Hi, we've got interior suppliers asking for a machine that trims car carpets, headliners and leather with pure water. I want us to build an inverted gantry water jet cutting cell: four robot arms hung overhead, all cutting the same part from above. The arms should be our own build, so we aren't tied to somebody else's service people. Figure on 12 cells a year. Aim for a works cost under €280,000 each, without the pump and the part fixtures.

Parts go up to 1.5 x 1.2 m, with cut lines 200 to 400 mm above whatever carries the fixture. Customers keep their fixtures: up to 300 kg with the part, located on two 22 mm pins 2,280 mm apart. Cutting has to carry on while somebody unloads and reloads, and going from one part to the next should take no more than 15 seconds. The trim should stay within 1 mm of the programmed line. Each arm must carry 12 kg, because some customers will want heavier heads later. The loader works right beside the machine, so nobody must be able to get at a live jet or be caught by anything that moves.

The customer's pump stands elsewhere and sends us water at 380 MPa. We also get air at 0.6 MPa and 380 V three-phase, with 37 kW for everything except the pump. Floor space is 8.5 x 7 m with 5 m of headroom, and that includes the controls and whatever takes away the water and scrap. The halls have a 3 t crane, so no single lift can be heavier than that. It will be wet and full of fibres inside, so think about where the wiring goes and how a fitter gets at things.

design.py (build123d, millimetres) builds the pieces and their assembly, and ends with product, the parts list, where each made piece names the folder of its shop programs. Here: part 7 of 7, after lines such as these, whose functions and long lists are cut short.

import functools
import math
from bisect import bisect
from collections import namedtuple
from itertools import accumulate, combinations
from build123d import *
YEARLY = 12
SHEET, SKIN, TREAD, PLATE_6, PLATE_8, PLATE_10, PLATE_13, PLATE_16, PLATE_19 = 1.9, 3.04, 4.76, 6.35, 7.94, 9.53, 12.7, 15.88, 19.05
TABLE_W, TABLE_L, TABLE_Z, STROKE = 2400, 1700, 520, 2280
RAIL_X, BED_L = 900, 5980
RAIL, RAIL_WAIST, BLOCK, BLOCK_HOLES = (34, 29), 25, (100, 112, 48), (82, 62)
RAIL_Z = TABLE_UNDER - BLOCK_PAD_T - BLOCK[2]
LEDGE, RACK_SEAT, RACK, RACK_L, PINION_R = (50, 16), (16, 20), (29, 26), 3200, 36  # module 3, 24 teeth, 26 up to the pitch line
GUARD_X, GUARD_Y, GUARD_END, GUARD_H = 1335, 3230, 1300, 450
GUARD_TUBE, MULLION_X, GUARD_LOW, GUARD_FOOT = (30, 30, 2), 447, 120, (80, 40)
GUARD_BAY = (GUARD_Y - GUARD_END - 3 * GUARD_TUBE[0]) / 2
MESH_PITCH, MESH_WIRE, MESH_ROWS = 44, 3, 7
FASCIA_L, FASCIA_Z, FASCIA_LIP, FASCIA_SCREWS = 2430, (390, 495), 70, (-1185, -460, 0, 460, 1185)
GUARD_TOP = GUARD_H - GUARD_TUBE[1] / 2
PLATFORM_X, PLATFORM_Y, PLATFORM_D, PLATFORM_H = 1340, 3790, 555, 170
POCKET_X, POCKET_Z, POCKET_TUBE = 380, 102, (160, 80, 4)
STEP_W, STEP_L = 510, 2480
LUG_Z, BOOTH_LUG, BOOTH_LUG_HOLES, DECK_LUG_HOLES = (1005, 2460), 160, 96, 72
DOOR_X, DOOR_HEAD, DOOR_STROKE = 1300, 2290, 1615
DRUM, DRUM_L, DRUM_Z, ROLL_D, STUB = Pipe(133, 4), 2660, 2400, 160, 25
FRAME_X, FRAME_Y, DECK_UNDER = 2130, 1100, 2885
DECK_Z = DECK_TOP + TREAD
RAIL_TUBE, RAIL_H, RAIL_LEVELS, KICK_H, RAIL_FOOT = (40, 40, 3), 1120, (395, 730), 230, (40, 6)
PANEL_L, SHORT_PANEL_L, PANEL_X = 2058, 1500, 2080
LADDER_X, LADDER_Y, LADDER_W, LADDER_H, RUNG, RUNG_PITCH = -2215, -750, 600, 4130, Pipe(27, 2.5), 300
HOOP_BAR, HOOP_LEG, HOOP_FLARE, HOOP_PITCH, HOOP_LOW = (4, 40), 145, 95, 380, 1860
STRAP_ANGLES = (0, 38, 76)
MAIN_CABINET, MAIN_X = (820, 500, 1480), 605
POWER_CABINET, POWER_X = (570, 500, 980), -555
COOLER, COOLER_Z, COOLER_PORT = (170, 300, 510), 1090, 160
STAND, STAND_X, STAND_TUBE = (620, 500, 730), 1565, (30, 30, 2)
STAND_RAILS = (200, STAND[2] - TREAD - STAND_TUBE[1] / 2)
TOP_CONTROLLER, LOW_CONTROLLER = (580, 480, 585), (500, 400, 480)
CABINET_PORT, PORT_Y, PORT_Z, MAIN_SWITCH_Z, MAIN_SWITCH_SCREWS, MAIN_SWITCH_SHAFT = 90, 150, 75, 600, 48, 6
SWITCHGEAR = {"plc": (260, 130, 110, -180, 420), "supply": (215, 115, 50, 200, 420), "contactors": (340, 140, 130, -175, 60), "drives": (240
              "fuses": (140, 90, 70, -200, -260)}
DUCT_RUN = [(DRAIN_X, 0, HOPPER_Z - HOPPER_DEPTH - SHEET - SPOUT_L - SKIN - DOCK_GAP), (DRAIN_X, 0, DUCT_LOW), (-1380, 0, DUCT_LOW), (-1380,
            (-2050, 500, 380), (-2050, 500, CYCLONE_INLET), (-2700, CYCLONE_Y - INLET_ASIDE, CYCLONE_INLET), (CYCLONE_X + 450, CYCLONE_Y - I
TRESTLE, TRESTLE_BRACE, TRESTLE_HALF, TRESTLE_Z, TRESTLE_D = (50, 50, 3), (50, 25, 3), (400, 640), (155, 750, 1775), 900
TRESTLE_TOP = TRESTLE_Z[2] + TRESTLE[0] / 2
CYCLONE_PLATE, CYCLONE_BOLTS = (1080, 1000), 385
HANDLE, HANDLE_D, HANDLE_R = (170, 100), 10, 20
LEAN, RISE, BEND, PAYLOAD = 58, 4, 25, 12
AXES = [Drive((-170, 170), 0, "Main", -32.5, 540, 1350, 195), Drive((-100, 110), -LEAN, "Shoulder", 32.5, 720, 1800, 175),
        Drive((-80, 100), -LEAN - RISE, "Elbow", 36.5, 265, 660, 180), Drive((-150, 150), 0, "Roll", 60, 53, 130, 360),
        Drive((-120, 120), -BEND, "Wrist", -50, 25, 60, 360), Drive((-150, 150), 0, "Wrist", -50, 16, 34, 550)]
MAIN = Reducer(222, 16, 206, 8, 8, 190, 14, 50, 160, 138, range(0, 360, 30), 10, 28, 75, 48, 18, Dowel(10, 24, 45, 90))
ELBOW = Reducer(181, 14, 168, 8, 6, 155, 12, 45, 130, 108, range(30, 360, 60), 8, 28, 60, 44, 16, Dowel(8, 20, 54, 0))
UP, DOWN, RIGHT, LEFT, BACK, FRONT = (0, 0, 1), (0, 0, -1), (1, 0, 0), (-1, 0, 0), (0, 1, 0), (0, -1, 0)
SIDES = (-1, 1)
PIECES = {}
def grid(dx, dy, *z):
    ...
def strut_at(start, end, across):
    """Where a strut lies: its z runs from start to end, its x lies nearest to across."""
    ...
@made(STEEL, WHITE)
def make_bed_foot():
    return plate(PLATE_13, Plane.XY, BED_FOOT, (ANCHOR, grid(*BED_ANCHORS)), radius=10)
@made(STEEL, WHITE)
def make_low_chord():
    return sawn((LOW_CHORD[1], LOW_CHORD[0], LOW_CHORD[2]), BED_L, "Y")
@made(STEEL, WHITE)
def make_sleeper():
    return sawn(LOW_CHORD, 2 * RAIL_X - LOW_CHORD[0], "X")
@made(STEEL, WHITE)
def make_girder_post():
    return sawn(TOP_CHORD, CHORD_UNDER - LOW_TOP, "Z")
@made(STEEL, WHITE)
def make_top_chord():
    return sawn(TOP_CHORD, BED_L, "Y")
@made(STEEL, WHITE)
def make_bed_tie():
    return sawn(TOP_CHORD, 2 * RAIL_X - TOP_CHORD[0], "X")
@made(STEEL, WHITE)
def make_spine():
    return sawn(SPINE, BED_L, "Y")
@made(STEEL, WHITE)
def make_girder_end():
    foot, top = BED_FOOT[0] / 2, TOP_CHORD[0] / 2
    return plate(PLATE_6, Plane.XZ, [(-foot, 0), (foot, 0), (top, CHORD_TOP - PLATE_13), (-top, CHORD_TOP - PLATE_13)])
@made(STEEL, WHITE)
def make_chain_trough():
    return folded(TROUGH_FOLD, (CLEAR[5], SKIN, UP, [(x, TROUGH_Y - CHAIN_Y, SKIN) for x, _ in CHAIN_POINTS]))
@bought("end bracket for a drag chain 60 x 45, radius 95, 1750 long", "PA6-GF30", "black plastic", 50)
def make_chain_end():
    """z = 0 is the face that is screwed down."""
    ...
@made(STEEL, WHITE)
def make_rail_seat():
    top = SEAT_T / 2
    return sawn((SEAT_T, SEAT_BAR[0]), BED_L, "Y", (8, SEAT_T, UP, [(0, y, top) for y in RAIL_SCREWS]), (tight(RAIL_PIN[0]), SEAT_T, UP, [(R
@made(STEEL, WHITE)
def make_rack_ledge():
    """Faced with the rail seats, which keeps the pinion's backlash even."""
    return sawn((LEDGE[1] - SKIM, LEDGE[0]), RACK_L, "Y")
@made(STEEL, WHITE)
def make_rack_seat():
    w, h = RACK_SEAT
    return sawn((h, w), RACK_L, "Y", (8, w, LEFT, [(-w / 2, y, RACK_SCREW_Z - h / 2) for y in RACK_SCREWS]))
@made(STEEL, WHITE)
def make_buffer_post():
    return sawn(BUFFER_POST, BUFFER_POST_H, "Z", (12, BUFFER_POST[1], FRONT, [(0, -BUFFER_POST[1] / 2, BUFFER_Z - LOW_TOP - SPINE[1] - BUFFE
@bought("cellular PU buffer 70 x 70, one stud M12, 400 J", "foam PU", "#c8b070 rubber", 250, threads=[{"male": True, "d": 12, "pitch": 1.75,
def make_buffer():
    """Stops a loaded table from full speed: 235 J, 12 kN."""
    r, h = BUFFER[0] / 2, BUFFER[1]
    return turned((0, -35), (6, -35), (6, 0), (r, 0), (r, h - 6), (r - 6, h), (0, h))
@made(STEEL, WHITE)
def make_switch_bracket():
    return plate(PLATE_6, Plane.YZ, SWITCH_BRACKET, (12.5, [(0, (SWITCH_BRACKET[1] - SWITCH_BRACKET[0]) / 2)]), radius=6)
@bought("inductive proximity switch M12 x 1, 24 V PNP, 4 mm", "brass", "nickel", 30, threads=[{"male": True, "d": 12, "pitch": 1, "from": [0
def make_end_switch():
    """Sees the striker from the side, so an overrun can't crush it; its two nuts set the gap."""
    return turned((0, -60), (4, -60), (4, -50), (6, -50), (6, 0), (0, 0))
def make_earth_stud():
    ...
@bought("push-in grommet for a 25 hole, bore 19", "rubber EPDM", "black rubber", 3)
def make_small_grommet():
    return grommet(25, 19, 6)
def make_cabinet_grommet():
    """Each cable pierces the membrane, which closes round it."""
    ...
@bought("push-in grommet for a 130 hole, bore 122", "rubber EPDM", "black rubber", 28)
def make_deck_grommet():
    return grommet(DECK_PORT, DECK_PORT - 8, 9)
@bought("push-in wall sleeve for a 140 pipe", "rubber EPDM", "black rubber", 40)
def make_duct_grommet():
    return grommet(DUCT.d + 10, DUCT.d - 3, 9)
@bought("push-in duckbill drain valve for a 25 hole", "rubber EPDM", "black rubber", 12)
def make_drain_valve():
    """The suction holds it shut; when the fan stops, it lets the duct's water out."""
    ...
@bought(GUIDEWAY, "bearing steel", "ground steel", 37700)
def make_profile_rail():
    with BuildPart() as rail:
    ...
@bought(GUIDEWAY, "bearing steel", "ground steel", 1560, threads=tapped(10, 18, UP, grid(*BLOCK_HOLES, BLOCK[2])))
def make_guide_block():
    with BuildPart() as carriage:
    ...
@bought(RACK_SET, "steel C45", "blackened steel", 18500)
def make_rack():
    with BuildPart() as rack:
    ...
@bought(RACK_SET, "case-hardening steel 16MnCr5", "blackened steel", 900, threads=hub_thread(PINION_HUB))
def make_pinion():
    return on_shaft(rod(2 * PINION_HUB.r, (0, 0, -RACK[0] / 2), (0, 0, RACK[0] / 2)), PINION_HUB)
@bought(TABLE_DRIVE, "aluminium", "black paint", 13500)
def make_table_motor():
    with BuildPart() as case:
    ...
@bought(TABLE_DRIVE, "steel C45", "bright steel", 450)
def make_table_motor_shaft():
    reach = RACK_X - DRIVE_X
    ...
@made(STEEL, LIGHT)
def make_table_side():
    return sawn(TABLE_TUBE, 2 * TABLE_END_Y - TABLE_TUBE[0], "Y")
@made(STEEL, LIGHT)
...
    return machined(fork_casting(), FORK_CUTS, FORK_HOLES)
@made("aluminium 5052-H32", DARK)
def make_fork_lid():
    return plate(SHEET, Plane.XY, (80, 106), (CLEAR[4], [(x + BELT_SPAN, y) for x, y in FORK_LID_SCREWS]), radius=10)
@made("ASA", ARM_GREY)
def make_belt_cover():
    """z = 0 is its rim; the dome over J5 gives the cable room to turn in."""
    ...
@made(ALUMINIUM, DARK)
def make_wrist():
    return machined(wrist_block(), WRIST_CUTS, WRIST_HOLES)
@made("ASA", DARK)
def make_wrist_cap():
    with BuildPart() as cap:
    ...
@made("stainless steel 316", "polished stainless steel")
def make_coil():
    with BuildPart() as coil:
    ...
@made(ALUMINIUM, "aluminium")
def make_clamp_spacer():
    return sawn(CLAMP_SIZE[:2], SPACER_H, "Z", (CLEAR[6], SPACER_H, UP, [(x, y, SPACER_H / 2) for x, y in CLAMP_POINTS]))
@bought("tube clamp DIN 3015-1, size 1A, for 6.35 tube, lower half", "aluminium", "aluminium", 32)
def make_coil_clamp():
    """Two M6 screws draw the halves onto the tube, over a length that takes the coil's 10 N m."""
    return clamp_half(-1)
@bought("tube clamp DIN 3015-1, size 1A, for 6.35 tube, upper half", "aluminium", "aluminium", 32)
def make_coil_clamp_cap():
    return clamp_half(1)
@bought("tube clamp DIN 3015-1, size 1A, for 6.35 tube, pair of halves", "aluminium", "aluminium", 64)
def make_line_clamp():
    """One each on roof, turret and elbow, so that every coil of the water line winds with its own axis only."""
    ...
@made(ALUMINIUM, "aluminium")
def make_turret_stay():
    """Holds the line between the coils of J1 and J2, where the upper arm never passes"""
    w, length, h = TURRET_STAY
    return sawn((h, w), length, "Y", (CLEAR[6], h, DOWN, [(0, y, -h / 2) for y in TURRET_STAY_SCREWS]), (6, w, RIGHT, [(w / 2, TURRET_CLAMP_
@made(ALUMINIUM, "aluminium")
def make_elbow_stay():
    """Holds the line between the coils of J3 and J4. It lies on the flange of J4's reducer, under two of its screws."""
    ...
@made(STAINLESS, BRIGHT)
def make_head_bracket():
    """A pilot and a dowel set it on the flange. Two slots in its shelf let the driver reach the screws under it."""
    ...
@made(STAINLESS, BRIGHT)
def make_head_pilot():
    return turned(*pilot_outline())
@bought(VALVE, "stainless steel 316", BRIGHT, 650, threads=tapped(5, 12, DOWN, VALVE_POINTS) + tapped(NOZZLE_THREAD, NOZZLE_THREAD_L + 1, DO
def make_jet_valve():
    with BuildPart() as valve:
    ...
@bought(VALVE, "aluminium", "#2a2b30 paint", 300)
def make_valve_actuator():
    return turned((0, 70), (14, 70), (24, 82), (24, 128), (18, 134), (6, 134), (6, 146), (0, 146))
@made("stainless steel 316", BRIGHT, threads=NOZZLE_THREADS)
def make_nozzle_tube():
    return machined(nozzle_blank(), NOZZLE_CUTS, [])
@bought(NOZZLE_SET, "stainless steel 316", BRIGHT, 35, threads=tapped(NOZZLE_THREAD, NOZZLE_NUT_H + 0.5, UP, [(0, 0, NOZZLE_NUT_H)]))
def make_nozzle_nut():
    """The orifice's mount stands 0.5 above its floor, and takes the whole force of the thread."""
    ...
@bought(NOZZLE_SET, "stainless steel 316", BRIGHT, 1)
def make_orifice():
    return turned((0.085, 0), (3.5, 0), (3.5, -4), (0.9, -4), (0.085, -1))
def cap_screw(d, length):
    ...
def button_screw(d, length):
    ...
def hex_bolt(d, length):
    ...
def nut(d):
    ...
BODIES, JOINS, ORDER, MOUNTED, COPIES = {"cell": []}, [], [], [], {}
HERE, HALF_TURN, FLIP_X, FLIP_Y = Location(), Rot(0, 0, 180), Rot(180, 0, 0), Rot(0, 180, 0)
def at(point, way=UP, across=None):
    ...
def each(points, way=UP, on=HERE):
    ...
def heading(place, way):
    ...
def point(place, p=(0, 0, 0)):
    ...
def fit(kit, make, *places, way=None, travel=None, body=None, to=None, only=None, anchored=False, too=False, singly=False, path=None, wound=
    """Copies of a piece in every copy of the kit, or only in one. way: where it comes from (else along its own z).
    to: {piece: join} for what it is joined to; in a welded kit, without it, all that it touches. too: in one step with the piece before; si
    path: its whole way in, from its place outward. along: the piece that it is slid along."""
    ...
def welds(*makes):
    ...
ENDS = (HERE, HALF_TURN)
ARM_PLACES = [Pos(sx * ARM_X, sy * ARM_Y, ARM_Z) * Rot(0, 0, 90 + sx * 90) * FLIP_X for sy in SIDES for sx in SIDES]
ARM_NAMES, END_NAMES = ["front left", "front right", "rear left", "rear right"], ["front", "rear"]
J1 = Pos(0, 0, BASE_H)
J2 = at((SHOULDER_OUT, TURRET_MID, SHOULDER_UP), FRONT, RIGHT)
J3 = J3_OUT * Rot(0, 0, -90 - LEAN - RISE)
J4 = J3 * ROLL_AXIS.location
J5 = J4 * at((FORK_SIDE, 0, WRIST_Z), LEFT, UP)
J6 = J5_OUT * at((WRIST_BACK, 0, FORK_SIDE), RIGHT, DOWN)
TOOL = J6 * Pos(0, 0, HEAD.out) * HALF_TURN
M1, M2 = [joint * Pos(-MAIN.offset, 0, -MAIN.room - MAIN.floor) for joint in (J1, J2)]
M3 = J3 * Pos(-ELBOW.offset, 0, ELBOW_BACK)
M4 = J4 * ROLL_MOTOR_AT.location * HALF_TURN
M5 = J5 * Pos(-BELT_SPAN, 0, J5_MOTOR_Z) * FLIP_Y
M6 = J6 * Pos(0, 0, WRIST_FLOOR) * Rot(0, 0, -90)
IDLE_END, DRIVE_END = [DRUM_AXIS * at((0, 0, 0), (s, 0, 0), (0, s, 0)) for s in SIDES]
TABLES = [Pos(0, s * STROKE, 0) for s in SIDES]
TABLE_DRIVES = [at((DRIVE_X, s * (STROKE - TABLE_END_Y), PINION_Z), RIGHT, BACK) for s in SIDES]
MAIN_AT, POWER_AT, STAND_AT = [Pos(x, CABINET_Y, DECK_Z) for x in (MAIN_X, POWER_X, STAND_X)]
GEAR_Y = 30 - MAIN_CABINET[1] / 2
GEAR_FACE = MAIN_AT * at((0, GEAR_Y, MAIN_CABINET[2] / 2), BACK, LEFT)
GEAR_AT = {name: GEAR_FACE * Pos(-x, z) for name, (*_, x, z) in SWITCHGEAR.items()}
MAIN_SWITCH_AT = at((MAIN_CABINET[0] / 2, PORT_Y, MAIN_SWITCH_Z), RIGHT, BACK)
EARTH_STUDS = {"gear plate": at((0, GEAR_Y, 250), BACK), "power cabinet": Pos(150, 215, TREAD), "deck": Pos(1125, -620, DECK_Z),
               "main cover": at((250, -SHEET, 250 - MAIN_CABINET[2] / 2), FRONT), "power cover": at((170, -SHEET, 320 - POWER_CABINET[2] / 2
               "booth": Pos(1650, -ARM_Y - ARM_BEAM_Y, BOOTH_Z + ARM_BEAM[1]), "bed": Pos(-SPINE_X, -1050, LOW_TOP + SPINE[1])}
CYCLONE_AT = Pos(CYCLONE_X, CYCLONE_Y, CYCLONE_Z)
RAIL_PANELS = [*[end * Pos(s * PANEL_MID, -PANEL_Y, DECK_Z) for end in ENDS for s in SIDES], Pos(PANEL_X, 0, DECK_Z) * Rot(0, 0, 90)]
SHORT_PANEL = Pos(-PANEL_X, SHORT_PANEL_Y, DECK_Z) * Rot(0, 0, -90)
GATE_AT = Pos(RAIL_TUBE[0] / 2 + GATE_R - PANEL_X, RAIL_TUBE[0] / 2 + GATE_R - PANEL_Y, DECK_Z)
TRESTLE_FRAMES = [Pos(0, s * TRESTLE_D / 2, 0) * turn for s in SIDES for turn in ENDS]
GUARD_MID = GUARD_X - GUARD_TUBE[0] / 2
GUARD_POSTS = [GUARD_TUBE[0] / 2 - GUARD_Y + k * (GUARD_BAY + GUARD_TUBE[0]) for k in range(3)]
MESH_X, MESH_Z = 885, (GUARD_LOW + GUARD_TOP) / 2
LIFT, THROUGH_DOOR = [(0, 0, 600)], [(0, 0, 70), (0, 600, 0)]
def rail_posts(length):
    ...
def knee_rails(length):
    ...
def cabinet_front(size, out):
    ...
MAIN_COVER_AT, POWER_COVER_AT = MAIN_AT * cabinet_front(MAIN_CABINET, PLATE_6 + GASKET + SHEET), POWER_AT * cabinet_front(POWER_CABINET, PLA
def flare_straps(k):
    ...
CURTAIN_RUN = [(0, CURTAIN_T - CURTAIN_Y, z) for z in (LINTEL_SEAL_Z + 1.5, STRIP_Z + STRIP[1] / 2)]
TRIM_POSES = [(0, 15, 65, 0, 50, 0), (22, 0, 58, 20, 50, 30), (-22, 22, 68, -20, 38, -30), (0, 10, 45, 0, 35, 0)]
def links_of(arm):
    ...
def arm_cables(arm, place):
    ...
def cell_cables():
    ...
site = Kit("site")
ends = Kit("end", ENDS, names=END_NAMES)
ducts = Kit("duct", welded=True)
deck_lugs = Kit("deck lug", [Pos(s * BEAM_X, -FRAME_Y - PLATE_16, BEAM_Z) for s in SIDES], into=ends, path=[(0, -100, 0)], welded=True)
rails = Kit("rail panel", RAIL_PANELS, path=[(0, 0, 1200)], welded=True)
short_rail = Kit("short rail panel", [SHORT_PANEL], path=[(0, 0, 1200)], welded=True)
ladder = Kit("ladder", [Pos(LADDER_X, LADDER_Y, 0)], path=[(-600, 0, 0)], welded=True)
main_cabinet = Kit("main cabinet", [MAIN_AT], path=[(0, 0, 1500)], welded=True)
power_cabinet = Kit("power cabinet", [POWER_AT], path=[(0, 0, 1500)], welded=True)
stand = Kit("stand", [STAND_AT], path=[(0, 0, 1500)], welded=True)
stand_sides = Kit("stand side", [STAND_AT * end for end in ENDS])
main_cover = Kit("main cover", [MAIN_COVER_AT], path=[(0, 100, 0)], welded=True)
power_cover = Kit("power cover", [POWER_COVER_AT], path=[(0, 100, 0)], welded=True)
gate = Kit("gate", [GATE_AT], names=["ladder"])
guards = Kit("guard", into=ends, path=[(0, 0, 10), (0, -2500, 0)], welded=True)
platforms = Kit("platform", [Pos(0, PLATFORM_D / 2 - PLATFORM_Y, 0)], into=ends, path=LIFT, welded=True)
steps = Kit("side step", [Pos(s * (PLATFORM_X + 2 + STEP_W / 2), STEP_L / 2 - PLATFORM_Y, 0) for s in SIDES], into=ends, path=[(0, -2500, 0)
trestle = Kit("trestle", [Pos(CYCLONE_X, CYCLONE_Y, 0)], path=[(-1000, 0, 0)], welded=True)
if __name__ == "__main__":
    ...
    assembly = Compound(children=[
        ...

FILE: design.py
        *fit(deck_lugs, make_lug_rib, *[Pos(0, -PLATE_13, 0) * turn * Pos(PLATE_13 / 2, 0, 0) for turn in (HERE, FLIP_Y)], way=FRONT),  # Lug rib
        *fit(ends, cap_screw(12, 25), *each([(s * BEAM_X + x, -FRAME_Y - PLATE_16 - PLATE_13, BEAM_Z + up) for s in SIDES for x, up in grid(DECK_LUG_HOLES, DECK_LUG_HOLES)], FRONT)),  # Cap screw M12x25
        # Guard rails
        *fit(rails, make_rail_foot, Pos(0, 0, RAIL_FOOT[1] / 2)),  # Rail foot
        *fit(rails, make_rail_post, *rail_posts(PANEL_L)),  # Rail post
        *fit(rails, make_knee_rail, *knee_rails(PANEL_L), way=FRONT),  # Knee rail
        *fit(rails, make_hand_rail, Pos(0, 0, RAIL_H - RAIL_TUBE[1] / 2)),  # Hand rail
        *fit(rails, make_kick_plate, Pos(0, -RAIL_TUBE[0] / 2, KICK_H / 2), way=FRONT, to=welds(make_rail_post)),  # Kick plate
        *fit(short_rail, make_short_rail_foot, Pos(0, 0, RAIL_FOOT[1] / 2)),  # Short rail foot
        *fit(short_rail, make_rail_post, *rail_posts(SHORT_PANEL_L)),  # Rail post
        *fit(short_rail, make_short_knee_rail, *knee_rails(SHORT_PANEL_L), way=FRONT),  # Short knee rail
        *fit(short_rail, make_short_hand_rail, Pos(0, 0, RAIL_H - RAIL_TUBE[1] / 2)),  # Short hand rail
        *fit(short_rail, make_short_kick_plate, Pos(0, -RAIL_TUBE[0] / 2, KICK_H / 2), way=FRONT, to=welds(make_rail_post)),  # Short kick plate
        *fit(gate, make_gate_hinge, travel=600),  # Gate hinge
        *fit(gate, make_gate, body="gate", too=True),  # Gate
        # Cabinets
        *fit(main_cabinet, make_main_cabinet_floor),  # Main cabinet floor
        *fit(main_cabinet, make_main_cabinet, Pos(0, 0, (MAIN_CABINET[2] + TREAD - SKIN) / 2)),  # Main cabinet
        *fit(main_cabinet, make_gear_plate, Pos(0, GEAR_Y, MAIN_CABINET[2] / 2), way=BACK, travel=500),  # Gear plate
        *fit(main_cabinet, make_main_cabinet_roof, Pos(0, 0, MAIN_CABINET[2] - SKIN)),  # Main cabinet roof
        *fit(main_cabinet, make_main_cabinet_frame, cabinet_front(MAIN_CABINET, PLATE_6), way=BACK),  # Main cabinet frame
        *fit(main_cabinet, make_earth_stud, EARTH_STUDS["gear plate"], to=welds(make_gear_plate)),  # Earth stud
        *fit(main_cabinet, make_cabinet_grommet, *[at((s * MAIN_CABINET[0] / 2, PORT_Y, PORT_Z), (s, 0, 0)) for s in SIDES], to={make_main_cabinet: "press"}),  # Cabinet grommet
        *fit(site, make_eye_bolt, *[MAIN_AT * Pos(x, y, MAIN_CABINET[2]) for x, y in EYE_BOLTS]),  # Eye bolt
        *fit(site, nut(10), *each([(x, y, MAIN_CABINET[2] - SKIN) for x, y in EYE_BOLTS], DOWN, MAIN_AT), travel=20),  # Nut M10
        *fit(site, cap_screw(8, 20), *[MAIN_AT * Pos(x, y, TREAD) for x, y in cabinet_bolts(MAIN_CABINET)], path=THROUGH_DOOR),  # Cap screw M8x20
        *fit(site, make_cooler, MAIN_AT * Pos(MAIN_CABINET[0] / 2, 0, COOLER_Z), way=RIGHT),  # Cooler
        *fit(site, button_screw(6, 12), *each([(MAIN_CABINET[0] / 2 - SHEET, y, COOLER_Z + z) for y, z in COOLER_SCREWS], LEFT, MAIN_AT)),  # Button screw M6x12
        *fit(site, make_plc, GEAR_AT["plc"], travel=500),  # Plc
        *fit(site, make_power_supply, GEAR_AT["supply"], travel=500),  # Power supply
        *fit(site, make_contactors, GEAR_AT["contactors"], travel=500),  # Contactors
        *fit(site, make_drive_unit, GEAR_AT["drives"], travel=500),  # Drive unit
        *fit(site, make_circuit_protector, GEAR_AT["fuses"], travel=500),  # Circuit protector
        *fit(site, button_screw(4, 8), *[GEAR_FACE * Pos(-x, z, 3) for name in SWITCHGEAR for x, z in gear_screws(name)], travel=500),  # Button screw M4x8
        *fit(site, make_main_switch, MAIN_AT * MAIN_SWITCH_AT * Pos(0, 0, -SHEET), path=[(-120, 0, 0), (0, 300, 0)]),  # Main switch
        *fit(site, make_main_switch_handle, MAIN_AT * MAIN_SWITCH_AT),  # Main switch handle
        *fit(site, button_screw(4, 12), *[MAIN_AT * MAIN_SWITCH_AT * Pos(x, y, 4) for x, y, _ in MAIN_SWITCH_POINTS]),  # Button screw M4x12
        *fit(main_cover, make_main_cabinet_cover),  # Main cabinet cover
        *fit(main_cover, make_earth_stud, EARTH_STUDS["main cover"]),  # Earth stud
        *fit(main_cover, make_cover_gasket, Pos(0, -SHEET, 0), way=FRONT, to={make_main_cabinet_cover: "glue"}),  # Cover gasket
        *fit(site, button_screw(6, 10), *each([(x, 0, z) for x, z in cover_screws(MAIN_CABINET)], BACK, MAIN_COVER_AT)),  # Button screw M6x10
        *fit(power_cabinet, make_power_cabinet_floor),  # Power cabinet floor
        *fit(power_cabinet, make_earth_stud, EARTH_STUDS["power cabinet"], to=welds(make_power_cabinet_floor)),  # Earth stud
        *fit(power_cabinet, make_power_cabinet, Pos(0, 0, (POWER_CABINET[2] + TREAD - SKIN) / 2)),  # Power cabinet
        *fit(power_cabinet, make_power_cabinet_roof, Pos(0, 0, POWER_CABINET[2] - SKIN)),  # Power cabinet roof
        *fit(power_cabinet, make_power_cabinet_frame, cabinet_front(POWER_CABINET, PLATE_6), way=BACK),  # Power cabinet frame
        *fit(power_cabinet, make_cabinet_grommet, at((POWER_CABINET[0] / 2, PORT_Y, PORT_Z), RIGHT), to={make_power_cabinet: "press"}),  # Cabinet grommet
        *fit(site, make_transformer, POWER_AT * Pos(0, 0, TREAD), path=THROUGH_DOOR),  # Transformer
        *fit(site, cap_screw(8, 25), *[POWER_AT * Pos(x, y, TREAD + 5) for x, y in cabinet_bolts(POWER_CABINET)], path=THROUGH_DOOR),  # Cap screw M8x25
        *fit(power_cover, make_power_cabinet_cover),  # Power cabinet cover
        *fit(power_cover, make_earth_stud, EARTH_STUDS["power cover"]),  # Earth stud
        *fit(site, button_screw(6, 8), *each([(x, 0, z) for x, z in cover_screws(POWER_CABINET)], BACK, POWER_COVER_AT)),  # Button screw M6x8
        *fit(site, make_amplifier_cabinet, STAND_AT),  # Amplifier cabinet
        *fit(site, cap_screw(8, 20), *[STAND_AT * Pos(x, y, 4) for x, y in controller_bolts(LOW_CONTROLLER)]),  # Cap screw M8x20
        *fit(stand, make_shelf, Pos(0, 0, STAND[2] - TREAD)),  # Shelf
        *fit(stand, make_stand_leg, *[Pos(x, y, STAND[2] / 2) for x, y in STAND_LEGS], way=DOWN),  # Stand leg
        *fit(stand, make_stand_rail, *[Pos(0, y, z) for x, y in STAND_LEGS if x > 0 for z in STAND_RAILS], way=BACK, travel=40),  # Stand rail
        *fit(stand, make_stand_tie, *[Pos(x, 0, z) for x, y in STAND_LEGS if y > 0 for z in STAND_RAILS], way=RIGHT, travel=40),  # Stand tie
        *fit(stand, make_stand_foot, *[Pos(x, y, 0) * Rot(0, 0, 180 * (y > 0)) * Pos(0, 25, 0) for x, y in STAND_LEGS], way=DOWN),  # Stand foot
        *fit(stand_sides, cap_screw(8, 20), *[Pos(x, y, TREAD) for x, y in STAND_BOLTS if x > 0], path=[(0, 0, 25), (45, 0, 0)], singly=True),  # Cap screw M8x20

        *fit(site, make_robot_controller, STAND_AT * Pos(0, 0, STAND[2])),  # Robot controller
        *fit(site, cap_screw(8, 20), *[STAND_AT * Pos(x, y + math.copysign(15, y), STAND[2] + 4) for x, y in controller_bolts(TOP_CONTROLLER)]),  # Cap screw M8x20
        *fit(site, nut(8), *each([(x, y + math.copysign(15, y), STAND[2] - TREAD) for x, y in controller_bolts(TOP_CONTROLLER)], DOWN, STAND_AT), travel=20),  # Nut M8
        # Ladder
        *fit(ladder, make_stile, Pos(0, STILE_Y[0] - LADDER_Y, TREAD + STILE_L / 2)),  # Stile
        *fit(ladder, make_rung, *[Pos(0, 0, z) for z in range(RUNG_PITCH, round(DECK_Z), RUNG_PITCH)], way=BACK),  # Rung
        *fit(ladder, make_stile, Pos(0, STILE_Y[1] - LADDER_Y, TREAD + STILE_L / 2), way=BACK),  # Stile
        *fit(ladder, make_guard_foot, *[Pos(-15, y - LADDER_Y, 0) * HALF_TURN for y in STILE_Y], way=DOWN, anchored=True),  # Guard foot
        *fit(ladder, make_ladder_spacer, *[Pos((RAIL_TUBE[0] + SPACER_L) / 2, y - LADDER_Y, BEAM_Z) for y in STILE_Y], way=RIGHT),  # Ladder spacer
        *fit(ladder, make_ladder_bracket, *[Pos(RAIL_TUBE[0] / 2 + SPACER_L, y - LADDER_Y, BEAM_Z) for y in STILE_Y], way=RIGHT),  # Ladder bracket
        *fit(ladder, make_hoop, *[Pos(RAIL_TUBE[0] / 2, 0, z) for z in HOOP_Z], way=LEFT),  # Hoop
        *fit(ladder, make_flared_hoop, Pos(RAIL_TUBE[0] / 2, 0, HOOP_LOW), way=LEFT),  # Flared hoop
        *fit(ladder, make_middle_flare_strap, *flare_straps(0), way=LEFT),  # Middle flare strap
        *fit(ladder, make_inner_flare_strap, *flare_straps(1), way=LEFT),  # Inner flare strap
        *fit(ladder, make_outer_flare_strap, *flare_straps(2), way=LEFT),  # Outer flare strap
        *fit(ladder, make_cage_strap, *[Pos(HOOP_X, 0, (HOOP_Z[0] + HOOP_Z[-1]) / 2) * Rot(0, 0, a) * Pos(-HOOP_R - HOOP_BAR[0], 0, 0) for a in sorted({s * a for a in STRAP_ANGLES for s in SIDES})], way=LEFT, to=welds(make_hoop)),  # Cage strap
        *fit(site, cap_screw(8, 16), *each([(-FRAME_X - PLATE_6, y, BEAM_Z) for y in LADDER_BOLTS], LEFT)),  # Cap screw M8x16
        # Table guards and platforms
        *fit(guards, make_guard_front_rail, Pos(0, GUARD_POSTS[0], GUARD_LOW)),  # Guard front rail
        *fit(guards, make_guard_post, *[Pos(s * GUARD_MID, GUARD_POSTS[0], (GUARD_H - GUARD_TUBE[1] + TREAD) / 2) for s in SIDES]),  # Guard post
        *fit(guards, make_guard_side_rail, *[Pos(s * GUARD_MID, -(GUARD_Y + GUARD_END) / 2, GUARD_TOP) for s in SIDES]),  # Guard side rail
        *fit(guards, make_guard_post, *[Pos(s * GUARD_MID, y, (GUARD_H - GUARD_TUBE[1] + TREAD) / 2) for s in SIDES for y in GUARD_POSTS[1:]], way=DOWN),  # Guard post
        *fit(guards, make_guard_low_rail, *[Pos(s * GUARD_MID, y + (GUARD_BAY + GUARD_TUBE[0]) / 2, GUARD_LOW) for s in SIDES for y in GUARD_POSTS[:2]], way=DOWN, travel=150),  # Guard low rail
        *fit(guards, make_guard_mullion, *[Pos(s * MULLION_X + k * GUARD_TUBE[0] / 2, GUARD_POSTS[0], MESH_Z) for s in SIDES for k in SIDES], singly=True),  # Guard mullion
        *fit(guards, make_guard_top_rail, Pos(0, GUARD_POSTS[0], GUARD_TOP), to=welds(make_guard_side_rail, make_guard_mullion)),  # Guard top rail
        *fit(guards, make_guard_foot, *[Pos(s * (GUARD_MID - 20), y, 0) * Rot(0, 0, 90 + 90 * s) for s in SIDES for y in GUARD_POSTS], way=DOWN, anchored=True),  # Guard foot
        *fit(guards, make_front_mesh, *[Pos(k * MESH_X, GUARD_TUBE[0] + MESH_WIRE - GUARD_Y, MESH_Z) for k in (-1, 0, 1)], way=BACK, to=welds(make_guard_front_rail, make_guard_top_rail)),  # Front mesh
        *fit(guards, make_side_mesh, *[Pos(s * (GUARD_X - GUARD_TUBE[0]), y + GUARD_BAY / 2 + 23, MESH_Z) * Rot(0, 0, -90 * s) for s in SIDES for y in GUARD_POSTS[:2]], to=welds(make_guard_side_rail, make_guard_low_rail)),  # Side mesh
        *fit(guards, make_fascia, Pos(0, -GUARD_Y, FASCIA_Z[1]), way=FRONT, to={}),  # Fascia
        *fit(guards, button_screw(4, 8), *each([(x, -GUARD_Y - SHEET, GUARD_TOP) for x in FASCIA_SCREWS], FRONT), to={}),  # Button screw M4x8
        *fit(platforms, make_platform_top, Pos(0, 0, PLATFORM_H - TREAD)),  # Platform top
        *fit(platforms, make_platform_skirt, Pos(0, TREAD - PLATFORM_D / 2, 0), way=DOWN, anchored=True),  # Platform skirt
        *fit(platforms, make_platform_web, *[Pos(k * (PLATFORM_X - TREAD / 2) - TREAD / 2, 0, (PLATFORM_H - TREAD) / 2) for k in (-1, 0, 1)], way=DOWN),  # Platform web
        *fit(platforms, make_fork_pocket, *[Pos(s * POCKET_X, 0, POCKET_Z) for s in SIDES], way=DOWN),  # Fork pocket
        *fit(platforms, make_platform_skirt, Pos(0, PLATFORM_D / 2, 0), way=BACK),  # Platform skirt
        *fit(steps, make_side_step, anchored=True),  # Side step
        *fit(steps, make_step_web, *[Pos(0, k * (STEP_L - SKIN) / 2 + SKIN / 2, 0) for k in (-1, 0, 1)], way=DOWN),  # Step web
        # Cyclone
        *fit(trestle, make_cyclone_plate, Pos(0, 0, TRESTLE_TOP)),  # Cyclone plate
        *fit(trestle, make_trestle_top_rail, *[Pos(0, s * TRESTLE_D / 2, TRESTLE_Z[2]) for s in SIDES], way=DOWN),  # Trestle top rail
        *fit(trestle, make_trestle_raker, *[frame * strut_at(*TRESTLE_LEG_RUN) for frame in TRESTLE_FRAMES], way=DOWN),  # Trestle raker
        *fit(trestle, make_trestle_knee_rail, *[Pos(0, s * TRESTLE_D / 2, TRESTLE_Z[1]) for s in SIDES], way=DOWN),  # Trestle knee rail
        *fit(trestle, make_trestle_leg, *[frame * Pos(TRESTLE_HALF[1], 0, (TRESTLE_Z[1] - T / 2 + TREAD) / 2) for frame in TRESTLE_FRAMES], way=DOWN),  # Trestle leg
        *fit(trestle, make_trestle_low_rail, *[Pos(0, s * TRESTLE_D / 2, TRESTLE_Z[0]) for s in SIDES], way=DOWN, travel=200),  # Trestle low rail
        *fit(trestle, make_trestle_high_brace, *[frame * strut_at(*HIGH_BRACE_RUN) for frame in TRESTLE_FRAMES[::2]], way=BACK),  # Trestle high brace
        *fit(trestle, make_trestle_high_brace, *[frame * strut_at(*HIGH_BRACE_RUN) for frame in TRESTLE_FRAMES[1::2]], way=FRONT),  # Trestle high brace
        *fit(trestle, make_trestle_low_brace, *[frame * strut_at(*LOW_BRACE_RUN) for frame in TRESTLE_FRAMES[::2]], way=BACK),  # Trestle low brace
        *fit(trestle, make_trestle_low_brace, *[frame * strut_at(*LOW_BRACE_RUN) for frame in TRESTLE_FRAMES[1::2]], way=FRONT),  # Trestle low brace
        *fit(trestle, make_trestle_tie, *[Pos(s * x, 0, z) for s in SIDES for x, z in zip((TRESTLE_HALF[1], *TRESTLE_HALF[::-1]), TRESTLE_Z)], way=DOWN),  # Trestle tie
        *fit(trestle, make_trestle_foot, *[frame * Pos(TRESTLE_HALF[1], 0, 0) for frame in TRESTLE_FRAMES], way=DOWN, anchored=True),  # Trestle foot
        *fit(trestle, make_trestle_handle, Pos(HANDLE[0] / 2 + 25 - CYCLONE_PLATE[0] / 2, -TRESTLE_D / 2, CYCLONE_Z)),  # Trestle handle
        *fit(trestle, make_trestle_handle, Pos(HANDLE[0] / 2 + 60 - TRESTLE_HALF[1], TRESTLE_D / 2 - T / 4, TRESTLE_Z[1] + T / 2), path=[(0, -300, 0), (-500, 0, 50)]),  # Trestle handle
        *fit(ducts, make_high_duct, strut_at(*duct_run(5))),  # High duct
        *fit(ducts, make_inlet_duct, strut_at(*duct_run(6))),  # Inlet duct
        *fit(site, make_cyclone, CYCLONE_AT, travel=1200),  # Cyclone
        *fit(site, make_rotary_valve, CYCLONE_AT, too=True),  # Rotary valve
        *fit(site, make_suction_fan, CYCLONE_AT, too=True),  # Suction fan
        *fit(site, hex_bolt(12, 30), *[CYCLONE_AT * Pos(x, y, 10) for x, y in CYCLONE_POINTS], singly=True),  # Hex bolt M12x30
        *fit(site, nut(12), *each([(x, y, -PLATE_6) for x, y in CYCLONE_POINTS], DOWN, CYCLONE_AT), travel=20),  # Nut M12
        *fit(site, make_duct_coupling, Pos(DUCT_RUN[-1]), wound=True, to={make_cyclone: "clamp"}),  # Duct coupling
    ])

    JOINS += [[roll, drum, "glue"] for roll, drum in zip(COPIES["Curtain roll"], COPIES["Drum"])]
    JOINS += [[seal, sheet, "glue"] for seal, sheet in zip(COPIES["Lintel seal"], COPIES["Header sheet"])]
    JOINS += [[foot, f"{'Left' if place.position.X < 0 else 'Right'} deck plate-1", "weld"] for foot, place in zip(COPIES["Rail foot"] + COPIES["Short rail foot"], RAIL_PANELS + [SHORT_PANEL])]
    JOINS += [[ring, stub, "clamp"] for ring, stub in zip(COPIES["Drum bearing inner ring"], COPIES["Idle stub"] + COPIES["Drive stub"])]
    JOINS += [[COPIES["Duct coupling"][-1], "Inlet duct-1", "clamp"], ["Duct grommet-1", "Wall duct-1", "press"], ["Gate hinge-1", "Corner post-1", "weld"]]
    joints, couples, servos, stops, tools = [], [], [], [], []

    def hinge(name, on, moves, place, way=UP, **more):
        joints.append({"name": name, "type": "hinge", "on": on, "moves": moves, "at": point(place), "axis": heading(place, way), **more})

    def gearing(follows, drive, ratio, follower, driver):
        couples.append({"follows": follows, "drive": drive, "ratio": ratio, "between": [follower, driver], "unit": True})

    for n, (arm, place) in enumerate(zip(ARM_NAMES, ARM_PLACES)):
        copy = lambda piece, second=False: COPIES[piece][n + len(ARM_PLACES) * second]
        links = links_of(arm)
        for k, (axis, frame, motor, carrier) in enumerate(zip(AXES, (J1, J2, J3, J4, J5, J6), (M1, M2, M3, M4, M5, M6), (0, 1, 3, 3, 4, 5))):
            name, second = f"{arm} J{k + 1}", k == 1
            # Within these ranges the controller also keeps each arm in its own zone, clear of the roof, and head and coil clear of the arm
            hinge(name, links[k], links[k + 1], place * frame, DOWN if k == 1 else UP, range=[limit - axis.drawn for limit in axis.range])
            hinge(f"{name} rotor", links[carrier], f"{name} rotor", place * motor)
            servos.append({"joint": name, "by": [copy(f"{axis.motor} motor {part}", k == 5) for part in ("stator", "rotor")], "rated": axis.rated, "peak": axis.peak, "speed": axis.speed, "brake": True})
            if k < 3:
                kind, g = ("Main", MAIN) if k < 2 else ("Elbow", ELBOW)
                hinge(f"{name} gear", links[carrier], f"{name} gear", place * frame)
                gearing(f"{name} gear", name, axis.ratio, copy(f"{kind} centre gear", second), copy(f"{kind} reducer carrier", second))
                gearing(f"{name} rotor", f"{name} gear", 1 - g.offset / INPUT_R, copy(f"{kind} input gear", second), copy(f"{kind} centre gear", second))
        gearing(f"{arm} J4 rotor", f"{arm} J4", AXES[3].ratio, copy("Roll pinion"), copy("Roll reducer output"))
        hinge(f"{arm} J5 input", links[4], f"{arm} J5 input", place * J5)
        gearing(f"{arm} J5 input", f"{arm} J5", AXES[4].ratio, copy("Pitch wave generator"), copy("Pitch reducer output"))
        couples.append({"follows": f"{arm} J5 rotor", "drive": f"{arm} J5 input", "between": [copy("Motor pulley"), copy("Wrist pulley")], "belt": copy("Belt")})
        gearing(f"{arm} J6 rotor", f"{arm} J6", AXES[5].ratio, copy("Head wave generator"), copy("Tool flange"))
        tools.append({"on": copy("Tool flange"), "at": point(place * TOOL), "payload_kg": PAYLOAD})

    turns = math.degrees(DOOR_STROKE / (ROLL_D / 2))
    for n, (name, end, s) in enumerate(zip(END_NAMES, ENDS, SIDES)):
        table, door = f"{name} table", f"{name} door"
        # Both tables end in the middle; the PLC lets one in only while the other is out and its door is open
        joints.append({"name": table, "type": "slide", "on": "cell", "moves": table, "at": point(TABLES[n], (RAIL_X, 0, RAIL_Z + RAIL[1] / 2)), "axis": [0, -s, 0], "range": [0, STROKE]})
        stops += [{"joint": table, "at": reach, "between": [COPIES["Striker"][n], COPIES["Buffer"][2 * n + k]]} for k, reach in enumerate((0, STROKE))]
        hinge(f"{name} pinion", table, f"{name} pinion", TABLE_DRIVES[n])
        gearing(f"{name} pinion", table, s * math.degrees(1 / PINION_R), COPIES["Pinion"][n], "Rack-1")
        servos.append({"joint": table, "by": [COPIES["Table motor"][n], COPIES["Table motor shaft"][n]], "rated": 1900, "peak": 5000, "speed": 750, "brake": True})
        hinge(f"{door} drum", "cell", f"{door} drum", end * DRIVE_END, DOWN, range=[0, turns])
        joints.append({"name": door, "type": "cord", "on": "cell", "moves": door, "at": point(end, CURTAIN_RUN[0]), "axis": DOWN, "range": [0, DOOR_STROKE]})
        couples.append({"follows": door, "drive": f"{door} drum", "ratio": DOOR_STROKE / turns, "drum": COPIES["Curtain roll"][n]})
        servos.append({"joint": f"{door} drum", "by": [COPIES["Door operator"][n], COPIES["Operator sleeve"][n]], "rated": 45, "peak": 90, "speed": 720, "brake": True})

    hinge("ladder gate", "cell", "ladder gate", GATE_AT, DOWN, range=[0, 90], holds_by="hand")
    stops += [{"joint": "ladder gate", "at": angle, "between": ["Gate-1", other]} for angle, other in ((0, COPIES["Rail post"][-1]), (90, "Hand rail-1"))]

    def posed(angles, **more):
        return {**{f"{arm} J{k + 1}": angle for arm in ARM_NAMES for k, angle in enumerate(angles)}, **{f"{end} table": mm for end, mm in more.items()}}

    product = {
        "name": "Inverted gantry water jet trimming cell with four arms",
        "yearly": YEARLY,

        "pieces": PIECES,
        "bodies": BODIES,
        # Welds are MIG fillets, TIG on stainless steel and aluminium. Grommets and the dock seal are rubber, 0.6 oversize. The curtain's end is bonded to its drum.
        # Reducer flanges, motor flanges, grease plugs, the screws that enter a gear room, and the arms' covers and lids go on with liquid gasket, which is left undrawn
        "joins": JOINS,
        "joints": joints,
        "stops": stops,
        "couples": couples,
        "bends": [["Dock seal-1", flange] for flange in COPIES["Spout flange"]],
        "drives": servos,
        "tools": tools,  # the cutting head, 1.6 kg, is part of the 12 kg
        # Supply: 380 V three-phase with neutral and earth, 66 A at most, through the lockable main switch and an 80 A breaker; then six branches, each with its breaker.
        #   380 V, 16 A through two contactors in series to the drive unit: two table motors (4 A, 12 A peak) and two door motors (2 A), each with brake and encoder cores.
        #   380 V, 32 A through its starter to the suction fan, and 1.2 A through another to the rotary valve, which turns while the fan runs.
        #   380 V, 25 A through the same two contactors to the transformer; from it 200 V, 38 A to the robot controller and the amplifier cabinet:
        #     24 servo amplifiers, each with its fuse, its 24 V brake output and its encoder input. Each arm has a motor cable and a signal cable to the two sockets
        #     of its connector plate (pins for 20 A steady; J2 draws 10 A and 25 A for a moment, J1 7.5 A, J3 5 A, J4 2.6 A, J5 and J6 1.5 A).
        #     The arm's loom runs through the hollow axes, with a branch to each motor (power, earth, brake, encoder). The encoder board keeps the counts on a 3.6 V cell,
        #     whose voltage the controller reads through the signal cable.
        #   220 V, 6 A to the cabinet cooler, and 6 A to the power supply; from this 24 V, 25 A to the circuit protector. Its channels of 1 to 6 A feed the PLC and, through the PLC's
        #     terminals, each group in the field: touch panels and stop boards; lamps; radar sensors; safety edges, end and door switches; nozzle checkers; air valves; the pump's contacts.
        # Earth: from the stud on the gear plate to the studs on the power cabinet, both covers, deck, booth and bed; motors, fan and control boxes by a core of their cables.
        # Control box: its cable's cores part inside the gland, to the stop board (24 V, and two channels back), the touch panel, the key switch and the two start buttons.
        # Stop: at either end, the button's two contacts drop that stop board's two relays; the two stations inside the booth go straight to the PLC. The safety PLC then opens
        #   the contactors and the drives' safe torque off, and vents the air valves; the brakes close, and so do the jet valves. Two channels in the pump's cable stop the pump
        #   and drop its bleed valve, which is open without current, so all lines lose their pressure. A door switch that loses its tag while the arms trim does the same.
        # Each table's four safety edges lie in series on one 8k2 loop to its own input of the PLC, and stop and reverse it.
        # Air: 0.6 MPa from outside, through the valve island and a 4 mm tube an arm to its jet valve, which opens only with a table in and both door switches made.
        # Water: 380 MPa from the pump outside, which has the relief and bleed valves, through the manifold and one line an arm; 0.17 mm orifices pass 0.8 l/min each.
        # Suction: hopper, spout, dock seal, duct, cyclone. The air leaves through the vortex finder and the fan; water and slugs leave through the rotary valve.
        "cables": [*cell_cables(), *[line for arm, place in zip(ARM_NAMES, ARM_PLACES) for line in arm_cables(arm, place)]],
        "order": ORDER,
        "show": [{"move": {**posed((0, 0, 25, 0, 25, 0), front=STROKE), "rear door drum": turns}, "seconds": 1.5},
                 *[{"move": posed(angles), "seconds": 0.8} for angles in TRIM_POSES[:-1]],
                 {"move": {**posed(TRIM_POSES[-1]), "rear door drum": 0}, "seconds": 1.2},
                 {"move": posed((0,) * 6, front=0, rear=STROKE), "seconds": 1.5}],
        "carries": [{"on": COPIES["Table plate"][:1], "newtons": 3000}, {"on": COPIES["Middle deck plate"], "newtons": 1500}, {"on": COPIES["Deck hatch"][:1], "newtons": 1500}],
        "stands": False,
        "mounted": MOUNTED,  # feet are anchored to the floor; platforms and side steps only stand on it
        "spec": {"grams": 8900000, "volts": 380, "watts": 37000},
    }
